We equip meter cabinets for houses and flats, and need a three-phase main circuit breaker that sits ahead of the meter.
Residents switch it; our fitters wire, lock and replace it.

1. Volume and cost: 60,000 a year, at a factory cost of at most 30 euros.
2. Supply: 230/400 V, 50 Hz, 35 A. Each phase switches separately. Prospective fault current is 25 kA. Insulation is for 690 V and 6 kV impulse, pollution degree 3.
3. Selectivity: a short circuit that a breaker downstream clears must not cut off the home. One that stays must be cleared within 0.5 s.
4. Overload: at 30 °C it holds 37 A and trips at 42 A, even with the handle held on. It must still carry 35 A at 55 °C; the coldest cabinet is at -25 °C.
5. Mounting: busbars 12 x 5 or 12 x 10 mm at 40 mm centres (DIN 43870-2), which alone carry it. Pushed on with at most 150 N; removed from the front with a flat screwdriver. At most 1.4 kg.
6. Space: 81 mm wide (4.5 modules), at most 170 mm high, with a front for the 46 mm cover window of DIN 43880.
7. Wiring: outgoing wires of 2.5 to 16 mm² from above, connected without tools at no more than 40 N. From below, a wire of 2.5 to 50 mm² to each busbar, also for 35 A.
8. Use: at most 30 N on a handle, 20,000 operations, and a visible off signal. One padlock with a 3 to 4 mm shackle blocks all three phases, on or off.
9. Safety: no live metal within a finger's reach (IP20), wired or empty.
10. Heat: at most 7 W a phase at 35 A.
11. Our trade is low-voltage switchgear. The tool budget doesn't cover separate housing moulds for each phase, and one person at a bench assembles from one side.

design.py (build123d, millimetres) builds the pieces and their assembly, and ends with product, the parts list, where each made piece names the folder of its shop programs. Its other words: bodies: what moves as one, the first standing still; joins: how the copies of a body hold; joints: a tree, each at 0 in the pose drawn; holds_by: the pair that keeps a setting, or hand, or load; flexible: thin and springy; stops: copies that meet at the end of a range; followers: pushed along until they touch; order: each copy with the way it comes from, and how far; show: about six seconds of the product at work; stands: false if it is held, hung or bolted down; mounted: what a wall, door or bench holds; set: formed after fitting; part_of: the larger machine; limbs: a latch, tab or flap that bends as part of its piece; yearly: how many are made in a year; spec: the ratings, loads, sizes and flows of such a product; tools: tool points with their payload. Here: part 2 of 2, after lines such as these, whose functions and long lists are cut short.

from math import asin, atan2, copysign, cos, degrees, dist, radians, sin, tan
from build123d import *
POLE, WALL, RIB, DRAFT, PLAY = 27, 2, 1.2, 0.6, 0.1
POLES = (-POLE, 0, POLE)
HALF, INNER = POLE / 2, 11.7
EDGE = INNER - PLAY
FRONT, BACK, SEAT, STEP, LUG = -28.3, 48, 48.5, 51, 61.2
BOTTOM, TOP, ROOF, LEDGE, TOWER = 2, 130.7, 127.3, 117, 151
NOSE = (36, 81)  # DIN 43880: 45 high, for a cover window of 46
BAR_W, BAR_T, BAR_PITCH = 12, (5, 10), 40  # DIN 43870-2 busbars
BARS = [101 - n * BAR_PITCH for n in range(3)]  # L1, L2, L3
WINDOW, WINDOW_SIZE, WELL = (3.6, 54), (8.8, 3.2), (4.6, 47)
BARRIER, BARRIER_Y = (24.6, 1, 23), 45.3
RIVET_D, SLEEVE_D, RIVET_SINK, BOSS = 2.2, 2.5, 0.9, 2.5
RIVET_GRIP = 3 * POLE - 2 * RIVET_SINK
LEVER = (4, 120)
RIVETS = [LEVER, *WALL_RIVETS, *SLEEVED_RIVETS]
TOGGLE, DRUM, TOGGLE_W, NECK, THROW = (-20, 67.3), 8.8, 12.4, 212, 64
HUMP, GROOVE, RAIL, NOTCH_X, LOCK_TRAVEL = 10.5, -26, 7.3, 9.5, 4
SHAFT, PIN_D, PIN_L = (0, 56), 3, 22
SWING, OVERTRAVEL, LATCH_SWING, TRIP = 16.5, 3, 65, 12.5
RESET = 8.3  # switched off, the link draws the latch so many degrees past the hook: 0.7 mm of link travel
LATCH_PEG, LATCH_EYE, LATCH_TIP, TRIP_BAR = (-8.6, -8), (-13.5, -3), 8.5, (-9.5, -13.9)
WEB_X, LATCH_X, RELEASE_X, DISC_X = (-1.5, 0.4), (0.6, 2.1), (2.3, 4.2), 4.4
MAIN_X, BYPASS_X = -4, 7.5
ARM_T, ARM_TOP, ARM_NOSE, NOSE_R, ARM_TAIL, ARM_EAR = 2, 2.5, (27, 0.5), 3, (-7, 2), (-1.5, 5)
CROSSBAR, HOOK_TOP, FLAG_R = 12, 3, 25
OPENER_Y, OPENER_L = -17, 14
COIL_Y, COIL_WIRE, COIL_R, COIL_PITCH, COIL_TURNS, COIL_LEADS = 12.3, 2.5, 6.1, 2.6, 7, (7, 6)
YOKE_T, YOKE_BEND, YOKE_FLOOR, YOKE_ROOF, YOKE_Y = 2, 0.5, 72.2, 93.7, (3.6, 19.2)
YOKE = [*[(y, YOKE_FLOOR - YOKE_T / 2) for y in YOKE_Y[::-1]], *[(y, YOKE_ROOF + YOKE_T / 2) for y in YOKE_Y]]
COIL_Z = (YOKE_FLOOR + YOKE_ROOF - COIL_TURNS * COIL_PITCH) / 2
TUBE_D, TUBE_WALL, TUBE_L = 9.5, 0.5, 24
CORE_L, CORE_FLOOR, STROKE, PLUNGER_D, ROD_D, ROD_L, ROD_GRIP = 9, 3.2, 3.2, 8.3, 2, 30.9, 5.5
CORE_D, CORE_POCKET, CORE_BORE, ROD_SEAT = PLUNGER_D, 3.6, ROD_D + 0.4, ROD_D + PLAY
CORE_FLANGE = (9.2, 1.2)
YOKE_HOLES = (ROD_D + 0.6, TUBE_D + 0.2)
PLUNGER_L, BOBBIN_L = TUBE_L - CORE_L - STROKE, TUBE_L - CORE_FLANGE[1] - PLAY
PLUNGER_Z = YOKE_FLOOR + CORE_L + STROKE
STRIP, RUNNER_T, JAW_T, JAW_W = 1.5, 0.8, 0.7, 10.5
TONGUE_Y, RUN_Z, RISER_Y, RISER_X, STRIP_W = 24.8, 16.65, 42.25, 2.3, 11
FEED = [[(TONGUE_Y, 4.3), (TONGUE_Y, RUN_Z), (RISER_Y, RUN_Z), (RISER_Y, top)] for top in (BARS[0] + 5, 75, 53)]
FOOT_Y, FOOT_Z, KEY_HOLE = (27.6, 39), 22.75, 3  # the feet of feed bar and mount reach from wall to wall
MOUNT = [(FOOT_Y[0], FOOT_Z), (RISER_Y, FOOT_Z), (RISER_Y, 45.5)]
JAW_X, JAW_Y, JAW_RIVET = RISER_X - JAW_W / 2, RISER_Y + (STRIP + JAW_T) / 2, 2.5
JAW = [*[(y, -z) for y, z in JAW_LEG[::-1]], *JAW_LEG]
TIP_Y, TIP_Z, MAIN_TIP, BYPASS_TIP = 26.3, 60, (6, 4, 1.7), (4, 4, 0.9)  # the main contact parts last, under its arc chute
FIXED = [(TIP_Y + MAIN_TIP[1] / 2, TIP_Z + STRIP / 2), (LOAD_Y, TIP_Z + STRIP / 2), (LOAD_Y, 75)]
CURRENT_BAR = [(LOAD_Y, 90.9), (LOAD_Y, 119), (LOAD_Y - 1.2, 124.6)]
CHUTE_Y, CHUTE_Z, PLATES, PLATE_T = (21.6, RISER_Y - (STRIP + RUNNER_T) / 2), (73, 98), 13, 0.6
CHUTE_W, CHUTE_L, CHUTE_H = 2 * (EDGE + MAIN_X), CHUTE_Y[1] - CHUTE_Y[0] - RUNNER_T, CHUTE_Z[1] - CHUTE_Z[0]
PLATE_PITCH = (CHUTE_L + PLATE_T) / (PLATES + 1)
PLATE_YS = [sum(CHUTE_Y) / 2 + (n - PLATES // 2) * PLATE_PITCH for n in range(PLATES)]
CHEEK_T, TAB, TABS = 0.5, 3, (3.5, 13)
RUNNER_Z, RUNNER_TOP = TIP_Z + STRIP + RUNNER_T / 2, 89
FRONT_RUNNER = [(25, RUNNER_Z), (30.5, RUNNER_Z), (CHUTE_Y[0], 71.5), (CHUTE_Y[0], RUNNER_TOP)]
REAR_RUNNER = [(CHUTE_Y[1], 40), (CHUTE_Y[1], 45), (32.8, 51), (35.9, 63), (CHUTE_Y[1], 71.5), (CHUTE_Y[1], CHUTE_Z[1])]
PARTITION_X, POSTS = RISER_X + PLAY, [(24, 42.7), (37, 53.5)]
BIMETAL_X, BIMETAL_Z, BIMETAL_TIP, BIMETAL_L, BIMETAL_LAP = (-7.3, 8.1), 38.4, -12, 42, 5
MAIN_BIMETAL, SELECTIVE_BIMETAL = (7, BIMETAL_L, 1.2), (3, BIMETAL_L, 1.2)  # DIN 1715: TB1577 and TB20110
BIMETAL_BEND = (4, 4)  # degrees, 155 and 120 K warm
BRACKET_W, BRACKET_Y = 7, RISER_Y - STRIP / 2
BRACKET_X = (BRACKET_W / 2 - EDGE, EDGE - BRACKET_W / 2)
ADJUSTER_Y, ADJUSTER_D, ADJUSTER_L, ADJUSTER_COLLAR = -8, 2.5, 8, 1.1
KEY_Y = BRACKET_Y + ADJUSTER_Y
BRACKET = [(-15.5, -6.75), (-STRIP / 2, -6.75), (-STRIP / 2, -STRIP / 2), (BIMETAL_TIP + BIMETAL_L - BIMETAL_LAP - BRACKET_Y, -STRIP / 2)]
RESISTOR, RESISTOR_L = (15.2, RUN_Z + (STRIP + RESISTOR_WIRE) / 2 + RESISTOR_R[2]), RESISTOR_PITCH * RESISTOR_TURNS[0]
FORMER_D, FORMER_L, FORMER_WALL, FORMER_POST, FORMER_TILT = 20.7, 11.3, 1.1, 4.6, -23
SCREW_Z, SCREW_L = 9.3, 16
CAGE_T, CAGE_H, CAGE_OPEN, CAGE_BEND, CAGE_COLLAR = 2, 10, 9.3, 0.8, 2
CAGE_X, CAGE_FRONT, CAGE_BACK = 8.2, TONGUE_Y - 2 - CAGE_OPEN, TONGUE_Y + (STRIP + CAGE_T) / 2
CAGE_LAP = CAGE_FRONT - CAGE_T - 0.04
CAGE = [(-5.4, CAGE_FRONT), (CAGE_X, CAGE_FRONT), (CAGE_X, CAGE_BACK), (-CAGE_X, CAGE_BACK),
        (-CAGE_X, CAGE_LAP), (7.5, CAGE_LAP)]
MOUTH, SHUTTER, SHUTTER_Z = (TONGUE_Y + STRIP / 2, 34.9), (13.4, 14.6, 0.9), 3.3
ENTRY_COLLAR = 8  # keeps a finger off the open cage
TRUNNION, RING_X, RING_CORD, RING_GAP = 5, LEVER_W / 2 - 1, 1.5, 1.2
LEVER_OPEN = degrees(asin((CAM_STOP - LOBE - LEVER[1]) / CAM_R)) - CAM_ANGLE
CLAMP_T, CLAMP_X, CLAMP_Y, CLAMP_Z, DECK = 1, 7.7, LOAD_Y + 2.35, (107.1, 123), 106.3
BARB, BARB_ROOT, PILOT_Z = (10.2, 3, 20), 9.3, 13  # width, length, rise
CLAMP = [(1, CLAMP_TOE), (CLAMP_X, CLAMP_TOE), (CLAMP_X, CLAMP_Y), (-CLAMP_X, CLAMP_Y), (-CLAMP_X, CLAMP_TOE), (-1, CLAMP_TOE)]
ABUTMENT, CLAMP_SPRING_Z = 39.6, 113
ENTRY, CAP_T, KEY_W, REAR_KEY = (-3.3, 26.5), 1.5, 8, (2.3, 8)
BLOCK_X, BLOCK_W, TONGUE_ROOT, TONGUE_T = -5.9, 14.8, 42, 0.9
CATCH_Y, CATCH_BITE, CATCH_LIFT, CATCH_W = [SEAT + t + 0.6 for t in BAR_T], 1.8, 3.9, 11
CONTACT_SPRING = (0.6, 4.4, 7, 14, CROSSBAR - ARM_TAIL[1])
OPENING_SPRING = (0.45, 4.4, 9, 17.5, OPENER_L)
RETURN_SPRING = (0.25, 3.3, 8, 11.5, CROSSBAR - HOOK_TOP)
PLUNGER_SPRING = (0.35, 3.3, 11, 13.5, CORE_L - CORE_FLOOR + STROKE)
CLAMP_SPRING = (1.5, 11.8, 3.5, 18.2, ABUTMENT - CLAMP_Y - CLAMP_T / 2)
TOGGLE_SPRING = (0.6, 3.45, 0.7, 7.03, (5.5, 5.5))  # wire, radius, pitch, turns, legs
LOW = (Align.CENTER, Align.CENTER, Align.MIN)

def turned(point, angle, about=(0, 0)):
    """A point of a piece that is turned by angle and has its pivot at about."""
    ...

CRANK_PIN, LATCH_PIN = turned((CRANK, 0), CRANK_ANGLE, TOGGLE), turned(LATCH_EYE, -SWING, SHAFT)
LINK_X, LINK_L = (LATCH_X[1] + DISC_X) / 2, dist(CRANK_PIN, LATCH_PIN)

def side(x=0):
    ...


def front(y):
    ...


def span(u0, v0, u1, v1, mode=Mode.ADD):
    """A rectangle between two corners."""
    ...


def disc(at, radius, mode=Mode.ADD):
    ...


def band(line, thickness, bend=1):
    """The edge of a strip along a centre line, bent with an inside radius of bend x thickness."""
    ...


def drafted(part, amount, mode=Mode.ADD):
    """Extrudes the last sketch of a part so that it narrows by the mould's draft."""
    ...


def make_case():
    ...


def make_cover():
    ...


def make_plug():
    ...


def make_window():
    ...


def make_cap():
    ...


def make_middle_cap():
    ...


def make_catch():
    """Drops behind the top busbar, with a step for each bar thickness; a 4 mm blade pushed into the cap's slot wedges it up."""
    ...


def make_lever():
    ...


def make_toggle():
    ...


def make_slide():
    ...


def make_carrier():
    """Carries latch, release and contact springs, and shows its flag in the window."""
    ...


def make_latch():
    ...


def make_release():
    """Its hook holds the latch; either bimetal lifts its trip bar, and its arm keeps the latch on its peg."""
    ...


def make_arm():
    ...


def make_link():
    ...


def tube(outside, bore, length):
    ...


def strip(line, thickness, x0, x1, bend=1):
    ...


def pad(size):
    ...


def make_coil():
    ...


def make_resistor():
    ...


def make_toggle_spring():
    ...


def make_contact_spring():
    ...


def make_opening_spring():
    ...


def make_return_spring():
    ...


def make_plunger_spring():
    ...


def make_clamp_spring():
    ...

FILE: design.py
def make_former():
    """One of two ceramic pots that carry the resistor and screen the housing from it, open toward the leads."""
    with BuildPart() as former:
        with BuildSketch():
            Circle(FORMER_D / 2)
            Circle(FORMER_D / 2 - FORMER_WALL, mode=Mode.SUBTRACT)
            Polygon((0, 0), *[turned((FORMER_D, 0), angle) for angle in (-55, 0, 55)], align=None, mode=Mode.SUBTRACT)
            Circle(FORMER_POST / 2)
        extrude(amount=FORMER_L)
        Cylinder(FORMER_D / 2, 1.4, align=LOW)
    return former.part


def make_bobbin():
    return tube(TUBE_D, TUBE_D - 2 * TUBE_WALL, BOBBIN_L)


def make_rod():
    return tube(ROD_D, 0, ROD_L)


def make_shaft():
    with BuildPart() as shaft:
        add(tube(PIN_D, 0, PIN_L))
        chamfer(shaft.edges().filter_by(GeomType.CIRCLE), 0.3)
    return shaft.part


def make_core():
    with BuildPart() as core:
        add(tube(CORE_D, 0, CORE_L))
        chamfer(core.edges().sort_by(Axis.Z)[-1], 0.3)
        Cylinder(CORE_FLANGE[0] / 2, CORE_FLANGE[1], align=LOW)
        with Locations((0, 0, CORE_L)):
            CounterBoreHole(CORE_BORE / 2, CORE_POCKET / 2, CORE_L - CORE_FLOOR)
    return core.part


def make_plunger():
    with BuildPart() as plunger:
        Cylinder(PLUNGER_D / 2, PLUNGER_L, align=LOW)
        Cylinder(ROD_SEAT / 2, ROD_GRIP, align=LOW, mode=Mode.SUBTRACT)
        chamfer(plunger.edges().group_by(Axis.Z)[0] + plunger.edges().group_by(Axis.Z)[-1], 0.3)
    return plunger.part


def make_yoke():
    with BuildPart() as yoke:
        add(strip(YOKE, YOKE_T, -EDGE, EDGE, YOKE_BEND))
        for z, d in zip((YOKE_FLOOR, YOKE_ROOF), YOKE_HOLES):
            with Locations((MAIN_X, COIL_Y, z)):
                Cylinder(d / 2, 3 * YOKE_T, mode=Mode.SUBTRACT)
    return yoke.part


def footed(line, x0, x1):
    """A strip whose foot spans the pole, pierced for the calibration key, and whose riser runs from x0 to x1."""
    with BuildPart() as part:
        add(strip(line, STRIP, x0, x1))
        with BuildSketch(Plane.XY.offset(line[0][1])):
            span(-EDGE, FOOT_Y[0], EDGE, FOOT_Y[1])
        extrude(amount=STRIP / 2, both=True)
        with Locations(*[(x, KEY_Y, line[0][1]) for x in BRACKET_X]):
            Cylinder(KEY_HOLE / 2, 2 * STRIP, mode=Mode.SUBTRACT)
    return part.part


def make_mount():
    """Carries the selective bimetal's bracket, apart from the feed bar."""
    return footed(MOUNT, EDGE - BRACKET_W, EDGE)


def feed_bar(n):
    line, heel = FEED[n], (FOOT_Y[0], RUN_Z)
    with BuildPart() as bar:
        add(strip([*line[:2], heel], STRIP, -STRIP_W / 2, STRIP_W / 2))  # tongue of the box terminal
        add(footed([heel, *line[2:]], -EDGE, RISER_X))
        with BuildSketch(front(RISER_Y)):
            disc((JAW_X, BARS[n]), (JAW_RIVET + PLAY) / 2)
        extrude(amount=STRIP, both=True, mode=Mode.SUBTRACT)
    return bar.part


def make_feed_bar_l1():
    return feed_bar(0)


def make_feed_bar_l2():
    return feed_bar(1)


def make_feed_bar_l3():
    return feed_bar(2)


def make_jaw():
    """Grips the edges of a 12 mm busbar of DIN 43870-2 and snaps behind the thinner bar; its wings spring with its legs. Greased."""
    with BuildPart() as jaw:
        add(strip(JAW, JAW_T, -JAW_W / 2, JAW_W / 2, bend=2))
        with BuildSketch(front(JAW_Y)):
            Circle((JAW_RIVET + PLAY) / 2)
        extrude(amount=JAW_T, both=True, mode=Mode.SUBTRACT)
    return jaw.part


def make_jaw_rivet():
    with BuildPart() as rivet:
        for d, z, length in (4.4, -0.6, 0.6), (JAW_RIVET, 0, STRIP + JAW_T), (4, STRIP + JAW_T, 1):
            with Locations((0, 0, z)):
                Cylinder(d / 2, length, align=LOW)
    return rivet.part


def make_fixed_contact():
    return strip(FIXED, STRIP, -EDGE, EDGE)


def make_front_runner():
    return strip(FRONT_RUNNER, RUNNER_T, -EDGE, EDGE)


def make_rear_runner():
    return strip(REAR_RUNNER, RUNNER_T, -EDGE, RISER_X)


def make_arc_plate():
    with BuildPart() as plate:
        with BuildSketch(Plane.XZ) as blank:
            span(CHEEK_T - CHUTE_W / 2, 0, CHUTE_W / 2 - CHEEK_T, CHUTE_H)
            with Locations(*[(0, z) for z in TABS]):
                Rectangle(CHUTE_W, TAB)
            Polygon((-4, 0), (4, 0), (0, 10), align=None, mode=Mode.SUBTRACT)
            fillet(blank.vertices().sort_by_distance((0, 10))[0], 0.8)
        extrude(amount=PLATE_T / 2, both=True)
    return plate.part


def make_cheek():
    """Two of them, pressed on the plates' tabs, make the arc chute one pack."""
    with BuildPart() as cheek:
        with BuildSketch():
            span(PLAY - CHUTE_L / 2, 0, CHUTE_L / 2 - PLAY, CHUTE_H)
            span(-CHUTE_L, RUNNER_TOP - CHUTE_Z[0], 0.8 - CHUTE_L / 2, CHUTE_H, Mode.SUBTRACT)
            with Locations(*[(0, z) for z in TABS]), GridLocations(PLATE_PITCH, 1, PLATES, 1):
                Rectangle(PLATE_T, TAB - 0.08, mode=Mode.SUBTRACT)
        extrude(amount=CHEEK_T / 2, both=True)
    return cheek.part


def make_partition():
    with BuildPart() as partition:
        with BuildSketch(side(PARTITION_X)):
            Polygon((14, 40.3), (39, 40.3), (39, 55), (35.5, 58), (35.5, 63), (39, 66), (39, CHUTE_Z[0] - PLAY), (23, CHUTE_Z[0] - PLAY),
                    (23, 71.2), (30.5, 63), (30.5, 57.6), (14, 57.6), align=None)
        extrude(amount=RIB)
        with BuildSketch(side(PARTITION_X)), Locations(*POSTS):
            Circle(1.6)
        drafted(partition, 2.8 - INNER - PARTITION_X)
        with BuildSketch(side(2.8 - INNER)), Locations(*POSTS):
            Circle(1.1)
        extrude(amount=-2.6)
        chamfer(partition.edges().group_by(Axis.X)[0], 0.3)
    return partition.part


def make_bracket():
    with BuildPart() as bracket:
        add(strip(BRACKET, STRIP, -BRACKET_W / 2, BRACKET_W / 2))
        with Locations((0, ADJUSTER_Y, BRACKET[0][1] - STRIP / 2 - ADJUSTER_COLLAR)):  # collar, M2.5, for the calibration screw
            Cylinder((ADJUSTER_D + STRIP) / 2, ADJUSTER_COLLAR, align=LOW)
            Cylinder(ADJUSTER_D / 2, 2 * STRIP, align=LOW, mode=Mode.SUBTRACT)
    return bracket.part


def make_main_bimetal():
    return pad(MAIN_BIMETAL)


def make_selective_bimetal():
    return pad(SELECTIVE_BIMETAL)


def make_main_tip():
    return pad(MAIN_TIP)


def make_isolating_tip():
    return pad(BYPASS_TIP)


def make_current_bar():
    return strip(CURRENT_BAR, STRIP, -STRIP_W / 2, STRIP_W / 2)


def make_cage():
    with BuildPart() as cage:
        with BuildSketch():
            add(band(CAGE, CAGE_T, CAGE_BEND))
        extrude(amount=CAGE_H / 2, both=True)
        with BuildSketch(front(CAGE_LAP - CAGE_T / 2)):
            Circle(3.5)
        extrude(amount=CAGE_COLLAR)
        with BuildSketch(front(CAGE_FRONT + CAGE_T)):  # M6, through the collar and both layers of the lap
            Circle(3)
        extrude(amount=8, mode=Mode.SUBTRACT)
    return cage.part


def make_shutter():
    """Rides under the cage's back wall and shuts the wire entry behind it, all of it when the empty terminal is screwed shut."""
    width, length, thickness = SHUTTER
    with BuildPart() as shutter:
        with BuildSketch():
            span(-width / 2, PLAY, width / 2, length)
        extrude(amount=thickness)
        with BuildSketch(), GridLocations(width - 1, 1, 2, 1):
            span(-0.5, -2, 0.5, PLAY)
        extrude(amount=thickness)
        with BuildSketch():  # lip behind the wall, nibs before it
            span(-5, CAGE_T, 5, CAGE_T + 1)
            with GridLocations(width - 1, 1, 2, 1):
                span(-0.5, -2, 0.5, -0.45)
        extrude(amount=thickness + 1.3)
    return shutter.part


def make_clamp():
    width, length, rise = BARB
    with BuildPart() as clamp:
        with BuildSketch():
            add(band(CLAMP, CLAMP_T))
        extrude(amount=CLAMP_Z[1] - CLAMP_Z[0])
        for angle, thickness, mode in (0, 2 * CLAMP_T, Mode.SUBTRACT), (-rise, CLAMP_T, Mode.ADD):  # lanced barb that bites the wire
            with BuildSketch(side()), Locations(Location((CLAMP_Y, BARB_ROOT), angle)):
                Rectangle(thickness, length, align=(Align.CENTER, Align.MAX))
            extrude(amount=width / 2, both=True, mode=mode)
        with BuildSketch(front(CLAMP_Y)):  # pilot hole of the die
            disc((0, PILOT_Z), 1)
        extrude(amount=CLAMP_T, both=True, mode=Mode.SUBTRACT)
    return clamp.part


def make_barrier():
    """Shuts the jaw slots that face the other phases' busbars."""
    return pad(BARRIER)


def set_screw(d, length, key):
    with BuildPart() as screw:
        with Locations((0, 0, -length)):
            Cylinder(d / 2, length, align=LOW)
        with BuildSketch():
            RegularPolygon(key / 2, 6, major_radius=False)
        extrude(amount=-3, mode=Mode.SUBTRACT)
    return screw.part


def make_terminal_screw():
    return set_screw(6, SCREW_L, 3)


def make_calibration_screw():
    return set_screw(ADJUSTER_D, ADJUSTER_L, 1.3)


def make_friction_ring():
    """Keeps the T-lever up while a wire holds the clamp off its cam."""
    with BuildPart() as ring:
        Torus((TRUNNION + RING_CORD) / 2, RING_CORD / 2)
    return ring.part


def make_rivet_sleeve():
    """Shrunk on its rivet before that goes in."""
    return tube(SLEEVE_D, RIVET_D, RIVET_GRIP - PLAY)


def make_rivet():
    grip, bore = RIVET_GRIP / 2, RIVET_D / 2 - 0.35
    with BuildPart() as rivet:
        with BuildSketch() as wall:
            span(-grip, bore, grip, RIVET_D / 2)
            for k in -1, 1:
                span(k * grip, bore, k * (grip + 0.5), 1.95)
            fillet(wall.vertices().filter_by(lambda v: abs(v.X) > grip + 0.4), 0.35)
        revolve(axis=Axis.X)
    return rivet.part


def each(piece, *places):
    """A copy at each place, in each pole."""
    return [UP * Pos(x, 0, 0) * place * piece for place in places or [Pos()] for x in POLES]


UP = Pos(0, 0, ENTRY_COLLAR)  # from a pole's own z to the product's, which starts at the collars' mouths
OFF = Pos(0, *SHAFT) * Rot(X=-SWING)
HOOK_X = (LATCH_X[0] + RELEASE_X[1]) / 2
LINK_AT = Pos(LINK_X, *CRANK_PIN) * Rot(X=degrees(atan2(LATCH_PIN[1] - CRANK_PIN[1], LATCH_PIN[0] - CRANK_PIN[0])))
TOGGLE_SPRING_AT = Pos(-0.5, *TOGGLE) * Rot(X=NECK + 41) * (-side()).location
CONTACT_SPRINGS_AT = [OFF * Pos(x, *ARM_TAIL) for x in (MAIN_X, BYPASS_X)]
RETURN_SPRING_AT = OFF * Pos(HOOK_X, ARM_TAIL[0], HOOK_TOP)
PLUNGER_SPRING_AT = Pos(MAIN_X, COIL_Y, YOKE_FLOOR + CORE_FLOOR)
OPENING_SPRING_AT = Pos(MAIN_X, OPENER_Y, NOSE[0] + WALL + 0.03)
CLAMP_SPRING_AT = Pos(ENTRY[0], ABUTMENT, CLAMP_SPRING_Z) * Rot(X=90)

if __name__ == "__main__":
    end_cap, rivet, sleeve, jaw, jaw_rivet, barrier = make_cap(), make_rivet(), make_rivet_sleeve(), make_jaw(), make_jaw_rivet(), make_barrier()
    assembly = Compound(children=[
        *each(make_case()),  # Case
        *each(make_cover()),  # Cover
        *[UP * Pos(x, 0, 0) * end_cap for x in POLES[::2]],  # Cap
        UP * make_middle_cap(),  # Middle cap-1
        UP * Pos(BLOCK_X, 0, 0) * make_catch(),  # Busbar catch-1
        *each(make_plug()),  # Blanking piece
        *each(make_window(), Pos(WINDOW[0], FRONT + WALL + 0.02, WINDOW[1])),  # Window
        *[UP * Pos(0, *at) * rivet for at in RIVETS],  # Rivet
        *[UP * Pos((PLAY - RIVET_GRIP) / 2, *at) * Rot(Y=90) * sleeve for at in RIVETS],  # Rivet sleeve
        UP * Pos(0, *TOGGLE) * make_slide(),  # Locking slide-1
        *each(make_toggle(), Pos(0, *TOGGLE)),  # Toggle
        *each(tube(PIN_D, 0, PIN_L), Pos(-PIN_L / 2, *TOGGLE) * Rot(Y=90)),  # Toggle pin
        *each(make_toggle_spring(), TOGGLE_SPRING_AT),  # Toggle spring
        *each(make_link(), LINK_AT),  # Link
        *each(make_shaft(), Pos(-PIN_L / 2, *SHAFT) * Rot(Y=90)),  # Shaft
        *each(make_carrier(), OFF),  # Carrier
        *each(make_latch(), OFF),  # Latch
        *each(make_release(), OFF),  # Release
        *each(make_arm(), OFF * Pos(MAIN_X, 0, 0), OFF * Pos(BYPASS_X, 0, 0)),  # Contact arm
        *each(make_contact_spring(), *CONTACT_SPRINGS_AT),  # Contact spring
        *each(make_return_spring(), RETURN_SPRING_AT),  # Return spring
        *each(make_plunger_spring(), PLUNGER_SPRING_AT),  # Plunger spring
        *each(make_opening_spring(), OPENING_SPRING_AT),  # Opening spring
        *each(make_fixed_contact()),  # Fixed contact
        *each(make_main_tip(), Pos(MAIN_X, TIP_Y, TIP_Z - MAIN_TIP[2])),  # Main tip
        *each(make_isolating_tip(), Pos(BYPASS_X, TIP_Y, TIP_Z - BYPASS_TIP[2])),  # Isolating tip
        *each(make_front_runner()),  # Front runner
        *each(make_rear_runner()),  # Rear runner
        *each(make_arc_plate(), *[Pos(MAIN_X, y, CHUTE_Z[0]) for y in PLATE_YS]),  # Arc plate
        *each(make_cheek(), *[Pos(MAIN_X, sum(CHUTE_Y) / 2, CHUTE_Z[0]) * side(k * (CHUTE_W - CHEEK_T) / 2).location for k in (-1, 1)]),  # Chute cheek
        *each(make_partition()),  # Partition
        *each(make_coil(), Pos(MAIN_X, COIL_Y, COIL_Z) * Rot(Z=90)),  # Coil
        *each(make_yoke()),  # Yoke
        *each(make_bobbin(), Pos(MAIN_X, COIL_Y, YOKE_FLOOR + CORE_FLANGE[1])),  # Bobbin
        *each(make_core(), Pos(MAIN_X, COIL_Y, YOKE_FLOOR)),  # Core
        *each(make_plunger(), Pos(MAIN_X, COIL_Y, PLUNGER_Z)),  # Plunger
        *each(make_rod(), Pos(MAIN_X, COIL_Y, PLUNGER_Z + ROD_GRIP - ROD_L)),  # Push rod
        UP * Pos(POLES[0], 0, 0) * make_feed_bar_l1(),  # Feed bar L1-1
        UP * Pos(POLES[1], 0, 0) * make_feed_bar_l2(),  # Feed bar L2-1
        UP * Pos(POLES[2], 0, 0) * make_feed_bar_l3(),  # Feed bar L3-1
        *[UP * Pos(x + JAW_X, 0, bar) * jaw for x, bar in zip(POLES, BARS)],  # Busbar jaw
        *[UP * Pos(x + JAW_X, BRACKET_Y, bar) * Rot(X=-90) * jaw_rivet for x, bar in zip(POLES, BARS)],  # Jaw rivet
        *[UP * Pos(x, BARRIER_Y, BARS[n - k] - BARRIER[2] / 2) * barrier for k in (1, 2) for n, x in enumerate(POLES)],  # Barrier
        *each(make_mount()),  # Selective mount
        *each(make_bracket(), *[Pos(x, BRACKET_Y, BIMETAL_Z) for x in BRACKET_X]),  # Bimetal bracket
        *each(make_calibration_screw(), *[Pos(x, KEY_Y, BIMETAL_Z - STRIP - ADJUSTER_L) * Rot(X=180) for x in BRACKET_X]),  # Calibration screw
        *each(make_main_bimetal(), Pos(BIMETAL_X[0], BIMETAL_TIP + BIMETAL_L / 2, BIMETAL_Z)),  # Main bimetal
        *each(make_selective_bimetal(), Pos(BIMETAL_X[1], BIMETAL_TIP + BIMETAL_L / 2, BIMETAL_Z)),  # Selective bimetal
        *each(make_resistor(), Plane((RESISTOR_L / 2, *RESISTOR), (0, 0, 1), (-1, 0, 0)).location),  # Resistor
        *each(make_former(), *[Pos(0, *RESISTOR) * Rot(X=FORMER_TILT) * Rot(Y=turn) * side(-FORMER_L).location for turn in (0, 180)]),  # Resistor former
        *each(make_cage(), Pos(0, 0, SCREW_Z)),  # Terminal cage
        *each(make_shutter(), Pos(0, MOUTH[0], SHUTTER_Z)),  # Terminal shutter
        *each(make_terminal_screw(), Pos(0, TONGUE_Y - STRIP / 2 - SCREW_L, SCREW_Z) * Rot(X=90)),  # Terminal screw
        *each(make_current_bar(), Pos(ENTRY[0], 0, 0)),  # Current bar
        *each(make_clamp(), Pos(ENTRY[0], 0, CLAMP_Z[0])),  # Wire clamp
        *each(make_clamp_spring(), CLAMP_SPRING_AT),  # Clamp spring
        *each(make_lever(), Pos(0, *LEVER)),  # Terminal lever
        *each(make_friction_ring(), *[Pos(k * (RING_X + RING_GAP / 2), *LEVER) * Rot(Y=90) for k in (-1, 1)]),  # Friction ring
    ])

GREY, DARK, FIBRE = "#dcdcdc plastic", "#58616d plastic", ("vulcanised fibre", "#9a4636 plastic")
HOUSING, NYLON, COPPER, STEEL, GRP, SPRING = "PA6-GF30 V0", "PA6 V0", "copper ETP", "steel DC01", "pultruded GRP", "spring steel"
MADE = {
    "Case": (HOUSING, GREY), "Cover": (HOUSING, GREY), "Cap": (NYLON, GREY), "Middle cap": (NYLON, GREY),
    "Busbar catch": (HOUSING, GREY), "Blanking piece": (NYLON, GREY), "Window": ("PC V0", "clear"),
    "Locking slide": (NYLON, "#f0f0ee plastic"), "Toggle": (HOUSING, DARK), "Terminal lever": (HOUSING, DARK),
    "Carrier": (HOUSING, "#3fa34d plastic"), "Release": (HOUSING, DARK), "Partition": (NYLON, GREY), "Terminal shutter": (HOUSING, GREY),
    "Link": ("stainless steel 304", "stainless steel"), "Latch": (STEEL, "blackened steel"),
    "Shaft": (GRP, "beige plastic"), "Push rod": (GRP, "beige plastic"), "Bobbin": ("filament-wound GRP", "beige plastic"),
    "Toggle spring": (SPRING, "steel"), "Contact spring": (SPRING, "steel"), "Return spring": (SPRING, "steel"),
    "Opening spring": (SPRING, "steel"), "Clamp spring": (SPRING, "steel"), "Plunger spring": (SPRING, "steel"),
    "Contact arm": (COPPER, "silver"), "Fixed contact": (COPPER, "copper"), "Coil": (COPPER, "copper"), "Current bar": (COPPER, "tin"),
    "Feed bar L1": (COPPER, "tin"), "Feed bar L2": (COPPER, "tin"), "Feed bar L3": (COPPER, "tin"), "Selective mount": (STEEL, "copper"),
    "Busbar jaw": ("beryllium copper", "silver"), "Main tip": ("silver contact AgSnO2", "silver"), "Isolating tip": ("silver contact AgNi", "silver"),
    "Front runner": (STEEL, "copper"), "Rear runner": (STEEL, "copper"), "Arc plate": (STEEL, "nickel"), "Yoke": (STEEL, "zinc steel"),
    "Core": ("cold-heading steel C10C", "zinc steel"), "Plunger": ("cold-heading steel C10C", "zinc steel"),
    "Bimetal bracket": ("brass C260", "brass"), "Main bimetal": ("bimetal strip steel", "steel"), "Selective bimetal": ("bimetal strip steel", "steel"),
    "Barrier": FIBRE, "Chute cheek": FIBRE, "Resistor": ("kanthal FeCrAl", "steel"), "Resistor former": ("ceramic steatite", "white ceramic"),
    "Terminal cage": ("structural steel S355", "zinc steel"),  # as cold-forming strip S355MC, EN 10149-2
    "Wire clamp": ("stainless steel 304", "stainless steel"),
}
X, Y, Z = [1, 0, 0], [0, 1, 0], [0, 0, 1]


def put(*copies, way=X, travel=30):
    return {"put": list(copies), "from": way, "travel": travel}


def group(name, *steps):
    return {"group": name, "steps": list(steps)}


def pole(n, x):
    """What moves, holds and goes together in pole n. Of a piece that it has twice, copy n is the main path's, copy m the other."""
    m = n + 3
    case, feed, arm, bypass_arm = f"Case-{n}", f"Feed bar L{n}-1", f"Contact arm-{n}", f"Contact arm-{m}"

    def joint(name, on, at, kind="hinge", axis=X, across=0, **more):
        return {"name": f"{name} {n}", "type": kind, "on": on and f"{on} {n}" or "frame", "moves": f"{name} {n}", "at": [x + across, at[0], at[1] + ENTRY_COLLAR], "axis": axis, **more}

    def coil(copy, place, sizes, foot, head):
        ends = [list((UP * Pos(x, 0, 0) * place * Pos(0, 0, z)).position) for z in (0, sizes[4])]
        return {"copy": copy, "from": [foot and f"{foot} {n}" or "frame", ends[0]], "to": [f"{head} {n}", ends[1]]}

    wire, radius, pitch, turns, legs = TOGGLE_SPRING
    wound = UP * Pos(x, 0, 0) * TOGGLE_SPRING_AT
    on = {"lock": LOCK_TRAVEL, f"toggle {n}": -THROW}
    latched = {**on, f"latch {n}": RESET}
    mount, plates = f"Selective mount-{n}", [f"Arc plate-{n + 3 * k}" for k in range(PLATES)]
    paths = list(zip(("Main", "Selective"), (MAIN_BIMETAL, SELECTIVE_BIMETAL), BIMETAL_BEND, BIMETAL_X))

    def lead(name, size, copy, across, d, wire, amps, length):
        """The flexible lead from a bimetal's free end to its contact arm, in a loop behind the shaft."""
        return {"name": f"{name} lead {n}", "after": f"Contact spring-{m}",
                "ends": {"bimetal": {"on": f"{name.lower()} bimetal {n}", "by": "weld", "at": [x + across - 0.5, -3, BIMETAL_Z + size[2] + d / 2 + ENTRY_COLLAR], "out": Y},
                         "arm": {"on": copy, "by": "weld", "at": list((UP * Pos(x + across, *turned(ARM_EAR, -SWING, SHAFT))).position), "out": [0, 1, -0.1]}},
                "runs": [["bimetal", length, [x + across, 13, 52 + ENTRY_COLLAR], "arm"]], "wires": [[f"L{n} {name.lower()}", "bimetal.1", "arm.1", wire, amps]]}

    return {
        # The leads are limp copper strands in PTFE; the selective one carries up to 620 A for 20 ms in a fault
        "harnesses": [lead("Main", MAIN_BIMETAL, arm, MAIN_X - 2.9, 3.7, "6 mm2 PTFE flex brown", 35, 40),
                      lead("Selective", SELECTIVE_BIMETAL, bypass_arm, BYPASS_X + 2.1, 2.1, "1.5 mm2 PTFE flex brown", 0.5, 42)],
        "limbs": [{"name": f"{name.lower()} bimetal {n}", "of": f"{name} bimetal-{n}", "box": [[-w, -l, -1], [w, l / 2 - BIMETAL_LAP - 0.5, t + 1]],
                   "at": [x + across, BIMETAL_TIP + l - BIMETAL_LAP - 0.5, BIMETAL_Z + t / 2 + ENTRY_COLLAR], "axis": X, "range": [-bend, 0], "after": latched, "holds_by": "load"}
                  for name, (w, l, t), bend, across in paths],
        "bodies": [(f"{body} {n}", copies) for body, copies in {
            "toggle": [f"Toggle-{n}"], "link": [f"Link-{n}"], "carrier": [f"Carrier-{n}"], "latch": [f"Latch-{n}"],
            "release": [f"Release-{n}"], "main arm": [arm], "isolating arm": [bypass_arm], "plunger": [f"Plunger-{n}", f"Push rod-{n}"],
            "lever": [f"Terminal lever-{n}"], "clamp": [f"Wire clamp-{n}"], "screw": [f"Terminal screw-{n}"],
            "cage": [f"Terminal cage-{n}", f"Terminal shutter-{n}"]}.items()],
        "joins": [
            *[[f"{piece}-{n}", feed, "solder"] for piece in ("Bimetal bracket", "Rear runner", "Resistor")],
            *[[f"{piece}-{n}", f"Fixed contact-{n}", "solder"] for piece in ("Main tip", "Isolating tip", "Front runner", "Coil")],
            *[[f"{piece}-{n}", f"Bimetal bracket-{m}", "solder"] for piece in ("Selective bimetal", "Resistor", "Selective mount")],
            [f"Main bimetal-{n}", f"Bimetal bracket-{n}", "solder"], [f"Coil-{n}", f"Current bar-{n}", "solder"],
            [f"Jaw rivet-{n}", f"Busbar jaw-{n}", "stake"], [f"Jaw rivet-{n}", feed, "stake"],
            [feed, case, "press"], [feed, f"Cover-{n}", "press"], [mount, f"Cover-{n}", "press"],
            *[[plate, f"Chute cheek-{k}", "press"] for plate in plates for k in (n, m)],
            [f"Push rod-{n}", f"Plunger-{n}", "glue"], [f"Window-{n}", case, "glue"]],
        "joints": [
            # The toggle stays on past dead centre, and its spring resets the latch, which either bimetal frees
            joint("toggle", "", TOGGLE, range=[-THROW, 0], after={"lock": LOCK_TRAVEL, f"latch {n}": 0}),
            joint("link", "toggle", CRANK_PIN, across=DISC_X),
            joint("carrier", "", SHAFT),
            joint("latch", "carrier", turned(LATCH_PEG, -SWING, SHAFT), range=[0, LATCH_SWING], after={**on, f"main bimetal {n}": -BIMETAL_BEND[0]}),
            joint("release", "carrier", SHAFT, range=[-TRIP, 0]),
            joint("main arm", "carrier", SHAFT, across=MAIN_X, range=[-18, 0]),
            joint("isolating arm", "carrier", SHAFT, across=BYPASS_X, range=[-9, 0]),
            joint("plunger", "", (COIL_Y, PLUNGER_Z), "slide", Z, MAIN_X, range=[-STROKE, 0], after=latched),
            joint("lever", "", LEVER, range=[0, LEVER_OPEN], holds_by=[f"Friction ring-{n}", f"Terminal lever-{n}"]),
            joint("clamp", "", (CLAMP_Y, CLAMP_SPRING_Z), "slide", Y, ENTRY[0], range=[0, 7.3]),
            joint("screw", "", (TONGUE_Y, SCREW_Z), axis=Y, range=[-360 * CAGE_OPEN, 0]),
            joint("cage", "", (TONGUE_Y, SCREW_Z), "slide", Y, range=[0, CAGE_OPEN])],
        "stops": [{"joint": f"{name} {n}", "at": at, "between": [f"{piece}-{n}", other]} for name, at, piece, other in (
            ("latch", 0, "Latch", f"Carrier-{n}"), ("latch", LATCH_SWING, "Latch", f"Carrier-{n}"),
            ("toggle", 0, "Toggle", case), ("toggle", -THROW, "Toggle", case), ("plunger", 0, "Plunger", case),
            ("plunger", -STROKE, "Plunger", f"Core-{n}"), ("lever", 0, "Terminal lever", case),
            ("lever", LEVER_OPEN, "Terminal lever", case), ("cage", 0, "Terminal cage", feed))],
        "loops": [{"between": [f"link {n}", f"latch {n}"], "at": [x + LATCH_X[1], LATCH_PIN[0], LATCH_PIN[1] + ENTRY_COLLAR], "axis": X}],
        "couples": [{"follows": f"cage {n}", "drive": f"screw {n}", "ratio": -1 / 360, "between": [f"Terminal cage-{n}", f"Terminal screw-{n}"]}],
        "followers": [
            {"joint": f"release {n}", "between": [f"Release-{n}", f"main bimetal {n}", f"selective bimetal {n}"], "toward": 1},
            {"joint": f"main arm {n}", "between": [arm, f"Main tip-{n}", f"Push rod-{n}"], "toward": 1},
            {"joint": f"isolating arm {n}", "between": [bypass_arm, f"Isolating tip-{n}"], "toward": 1},
            {"joint": f"clamp {n}", "between": [f"Wire clamp-{n}", f"Terminal lever-{n}"], "toward": -1}],
        "springs": [
            coil(f"Contact spring-{n}", CONTACT_SPRINGS_AT[0], CONTACT_SPRING, "main arm", "carrier"),
            coil(f"Contact spring-{m}", CONTACT_SPRINGS_AT[1], CONTACT_SPRING, "isolating arm", "carrier"),
            coil(f"Return spring-{n}", RETURN_SPRING_AT, RETURN_SPRING, "release", "carrier"),
            coil(f"Plunger spring-{n}", PLUNGER_SPRING_AT, PLUNGER_SPRING, "", "plunger"),
            coil(f"Opening spring-{n}", OPENING_SPRING_AT, OPENING_SPRING, "", "carrier"),
            coil(f"Clamp spring-{n}", CLAMP_SPRING_AT, CLAMP_SPRING, "", "clamp"),
            {"copy": f"Toggle spring-{n}", "from": ["frame", list((wound * Rot(Z=-360 * turns) * Pos(radius, -legs[1], pitch * turns)).position)],
             "to": [f"toggle {n}", list((wound * Pos(radius, legs[0], 0)).position)]}],
        "order": [group(
            f"pole {n}", put(case), put(f"Window-{n}", way=Y, travel=3), put(f"Blanking piece-{n}"),
            group(f"main trip {n}", put(f"Bimetal bracket-{n}"), put(f"Main bimetal-{n}", way=Z), put(f"Calibration screw-{n}", way=[0, 0, -1])),
            group(f"selective trip {n}", put(f"Bimetal bracket-{m}"), put(f"Selective bimetal-{n}", way=Z),
                  put(f"Calibration screw-{m}", way=[0, 0, -1]), put(mount, way=Y)),
            group(f"line side {n}", put(feed), put(f"Rear runner-{n}"), put(f"@main trip {n}"), put(f"@selective trip {n}"),
                  put(f"Resistor-{n}", way=[0, -1, 0], travel=50), put(f"Resistor former-{n}", way=[-1, 0, 0]), put(f"Resistor former-{m}"),
                  put(f"Jaw rivet-{n}", way=[0, -1, 0], travel=4), put(f"Busbar jaw-{n}", way=Y),
                  put(f"Terminal cage-{n}", way=[0, 0, -1]), put(f"Terminal screw-{n}", way=[0, -1, 0]), put(f"Terminal shutter-{n}", way=[0, 0, -1])),
            put(f"@line side {n}"),
            group(f"load side {n}", put(f"Fixed contact-{n}"), put(f"Main tip-{n}", f"Isolating tip-{n}", way=[0, 0, -1]),
                  put(f"Front runner-{n}"), put(f"Coil-{n}", way=[0, -1, 0]), put(f"Current bar-{n}", way=Z), put(f"Yoke-{n}", way=[0, -1, 0]),
                  group(f"core {n}", put(f"Bobbin-{n}"), put(f"Core-{n}", way=[0, 0, -1])), put(f"@core {n}", way=Z, travel=60),
                  put(f"Plunger spring-{n}", way=Z, travel=60),
                  group(f"striker {n}", put(f"Plunger-{n}"), put(f"Push rod-{n}", way=[0, 0, -1])), put(f"@striker {n}", way=Z, travel=70),
                  put(f"Wire clamp-{n}", way=Z)),
            put(f"@load side {n}"),
            group(f"chute {n}", put(f"Chute cheek-{n}"), put(*plates), put(f"Chute cheek-{m}")), put(f"@chute {n}"), put(f"Toggle pin-{n}"),
            group(f"mechanism {n}", put(f"Carrier-{n}"), put(f"Shaft-{n}"), put(f"Latch-{n}"), put(f"Release-{n}"), put(f"Return spring-{n}"),
                  put(arm, way=[-1, 0, 0]), put(f"Contact spring-{n}", way=[-1, 0, 0])),
            put(f"Opening spring-{n}"), put(f"@mechanism {n}"), put(f"Partition-{n}"), put(bypass_arm), put(f"Contact spring-{m}"),
            put(f"Toggle spring-{n}"), put(f"Link-{n}"), put(f"Toggle-{n}"),
            put(f"Clamp spring-{n}"), put(f"Friction ring-{n}"), put(f"Terminal lever-{n}"), put(f"Friction ring-{m}"),
            put(f"Barrier-{n}", f"Barrier-{m}"),
            *([group("catch", put("Middle cap-1"), put("Busbar catch-1", way=[0, 0, -1], travel=50)), put("@catch")] if n == 2 else [put(f"Cap-{n // 2 + 1}")]),
            put(f"Cover-{n}")),
            put(f"@pole {n}")],
    }


THREE = [pole(n + 1, x) for n, x in enumerate(POLES)]
ALL = {key: [entry for one in THREE for entry in one[key]] for key in THREE[0]}
RIVET_COPIES = [f"Rivet-{n + 1}" for n in range(len(RIVETS))]

product = {
    "name": "Selective main circuit breaker, 3-pole, E 35 A",
    "yearly": 60000,
    "pieces": {
        **{name: {"folder": name.lower().replace(" ", "_"), "material": material, "finish": finish} for name, (material, finish) in MADE.items()},
        "Locking slide": {"folder": "locking_slide", "material": NYLON, "finish": MADE["Locking slide"][1], "flexible": True},  # springs only to snap on and pinch its rail
        "Rivet": {"bought": "tubular rivet 2.2 x 0.35 x 81", "material": "zinc steel", "finish": "zinc steel", "grams": 1.3, "set": True},
        "Rivet sleeve": {"bought": "polyester shrink tube 2.5 x 0.15 x 79, 8 kV", "material": "polyester film", "finish": "white plastic", "grams": 0.1},
        "Jaw rivet": {"bought": "flat-head copper rivet 2.5 x 5", "material": "copper", "finish": "copper", "grams": 0.3, "set": True},
        "Friction ring": {"bought": "ORING 5x1.5"},
        "Toggle pin": {"bought": "ISO2338 3x22"},
        "Terminal screw": {"bought": "ISO4026 M6x16", "finish": "blackened steel"},
        "Calibration screw": {"bought": "ISO4026 M2.5x8"}},
    **ALL,
    "bodies": {"frame": ["Case-1"], "lock": ["Locking slide-1"], "catch": ["Busbar catch-1"], **dict(ALL["bodies"])},
    "joins": ALL["joins"] + [[copy, "Cover-3", "stake"] for copy in RIVET_COPIES],  # flared there, they clamp all six halves
    "joints": [
        {"name": "lock", "type": "slide", "on": "frame", "moves": "lock", "at": [0, TOGGLE[0], TOGGLE[1] + ENTRY_COLLAR], "axis": X, "range": [0, LOCK_TRAVEL],
         "holds_by": ["Locking slide-1", "Case-3"]},
        {"name": "catch", "type": "slide", "on": "frame", "moves": "catch", "at": [BLOCK_X, CATCH_Y[0], TOP + ENTRY_COLLAR], "axis": Z, "range": [0, CATCH_LIFT]},
        *ALL["joints"]],
    "limbs": ALL["limbs"] + [{"name": "tongue", "of": "Middle cap-1", "box": [[BLOCK_X - 3, TONGUE_ROOT, TOWER - 2], [BLOCK_X + 3, LUG - 2.5, TOWER + 1]],
               "at": [BLOCK_X, TONGUE_ROOT, TOWER - TONGUE_T / 2 + ENTRY_COLLAR], "axis": X, "range": [0, 17.5]}],
    "followers": ALL["followers"] + [{"joint": "tongue", "between": ["tongue", "Busbar catch-1"], "toward": -1}],
    "stops": ALL["stops"] + [
        {"joint": "lock", "at": 0, "between": ["Locking slide-1", "Cover-1"]}, {"joint": "lock", "at": LOCK_TRAVEL, "between": ["Locking slide-1", "Case-2"]},
        {"joint": "catch", "at": 0, "between": ["Busbar catch-1", "Case-2"]}, {"joint": "catch", "at": CATCH_LIFT, "between": ["Busbar catch-1", "Middle cap-1"]}],
    "order": ALL["order"] + [*[step for copy in RIVET_COPIES for step in (group(f"sleeved {copy}", put(copy), put(copy.replace("-", " sleeve-"), travel=90)),
                                                                        put(f"@sleeved {copy}", way=[-1, 0, 0], travel=90))],
                             {"put": ["Locking slide-1"], "path": [[LOCK_TRAVEL, 0, 0], [0, -1.45, -0.18], [0, *turned((25, 0), NECK)]]}],

    "show": [{"move": {"lever 3": LEVER_OPEN}, "seconds": 0.7}, {"move": {"lever 3": 0}, "seconds": 0.6},
             {"move": {"lock": LOCK_TRAVEL}, "seconds": 0.5},
             *[{"move": {f"toggle {n}": -THROW, f"latch {n}": RESET}, "seconds": 0.6} for n in (1, 2, 3)],
             {"move": {"plunger 3": -STROKE}, "seconds": 0.3}, {"move": {"plunger 3": 0}, "seconds": 0.3},
             {"move": {"main bimetal 3": -BIMETAL_BEND[0]}, "seconds": 0.5},
             *[{"move": {"toggle 3": toggle, "latch 3": latch}, "seconds": 0.15} for toggle, latch in ((-THROW, LATCH_SWING), (-THROW / 2, 42), (0, 0))],
             {"move": {"main bimetal 3": 0}, "seconds": 0.3},
             {"move": {f"{joint} {n}": 0 for n in (1, 2) for joint in ("toggle", "latch")}, "seconds": 0.6}, {"move": {"lock": 0}, "seconds": 0.6}],
    "stands": False, "mounted": ["Case-1", "Case-2", "Case-3"], "part_of": "meter cabinet with 40 mm busbars",
    "spec": {"volts": 400, "amps": 35, "hz": 50, "ka": 25, "bil_kv": 6, "watts_lost": 21, "cooling": "AN", "ip": "IP20", "celsius": [-25, 55],
             "size": [81, None, 159.3], "grams": 1200,
             "mates": [[f"Busbar jaw-{n}", f"bar {BAR_W}x{t}"] for n in (1, 2, 3) for t in BAR_T],
             "swap": {"pull": [0, -1, 0], "grip": "Case-2", "release": "catch", "live": False, "tools": True},
             "work": [{"drive": "toggle 1", "by": "finger", "out": "carrier 1", "travel": SWING + OVERTRAVEL},
                      {"drive": "lever 1", "by": "finger", "out": "clamp 1", "travel": 7}]},
}
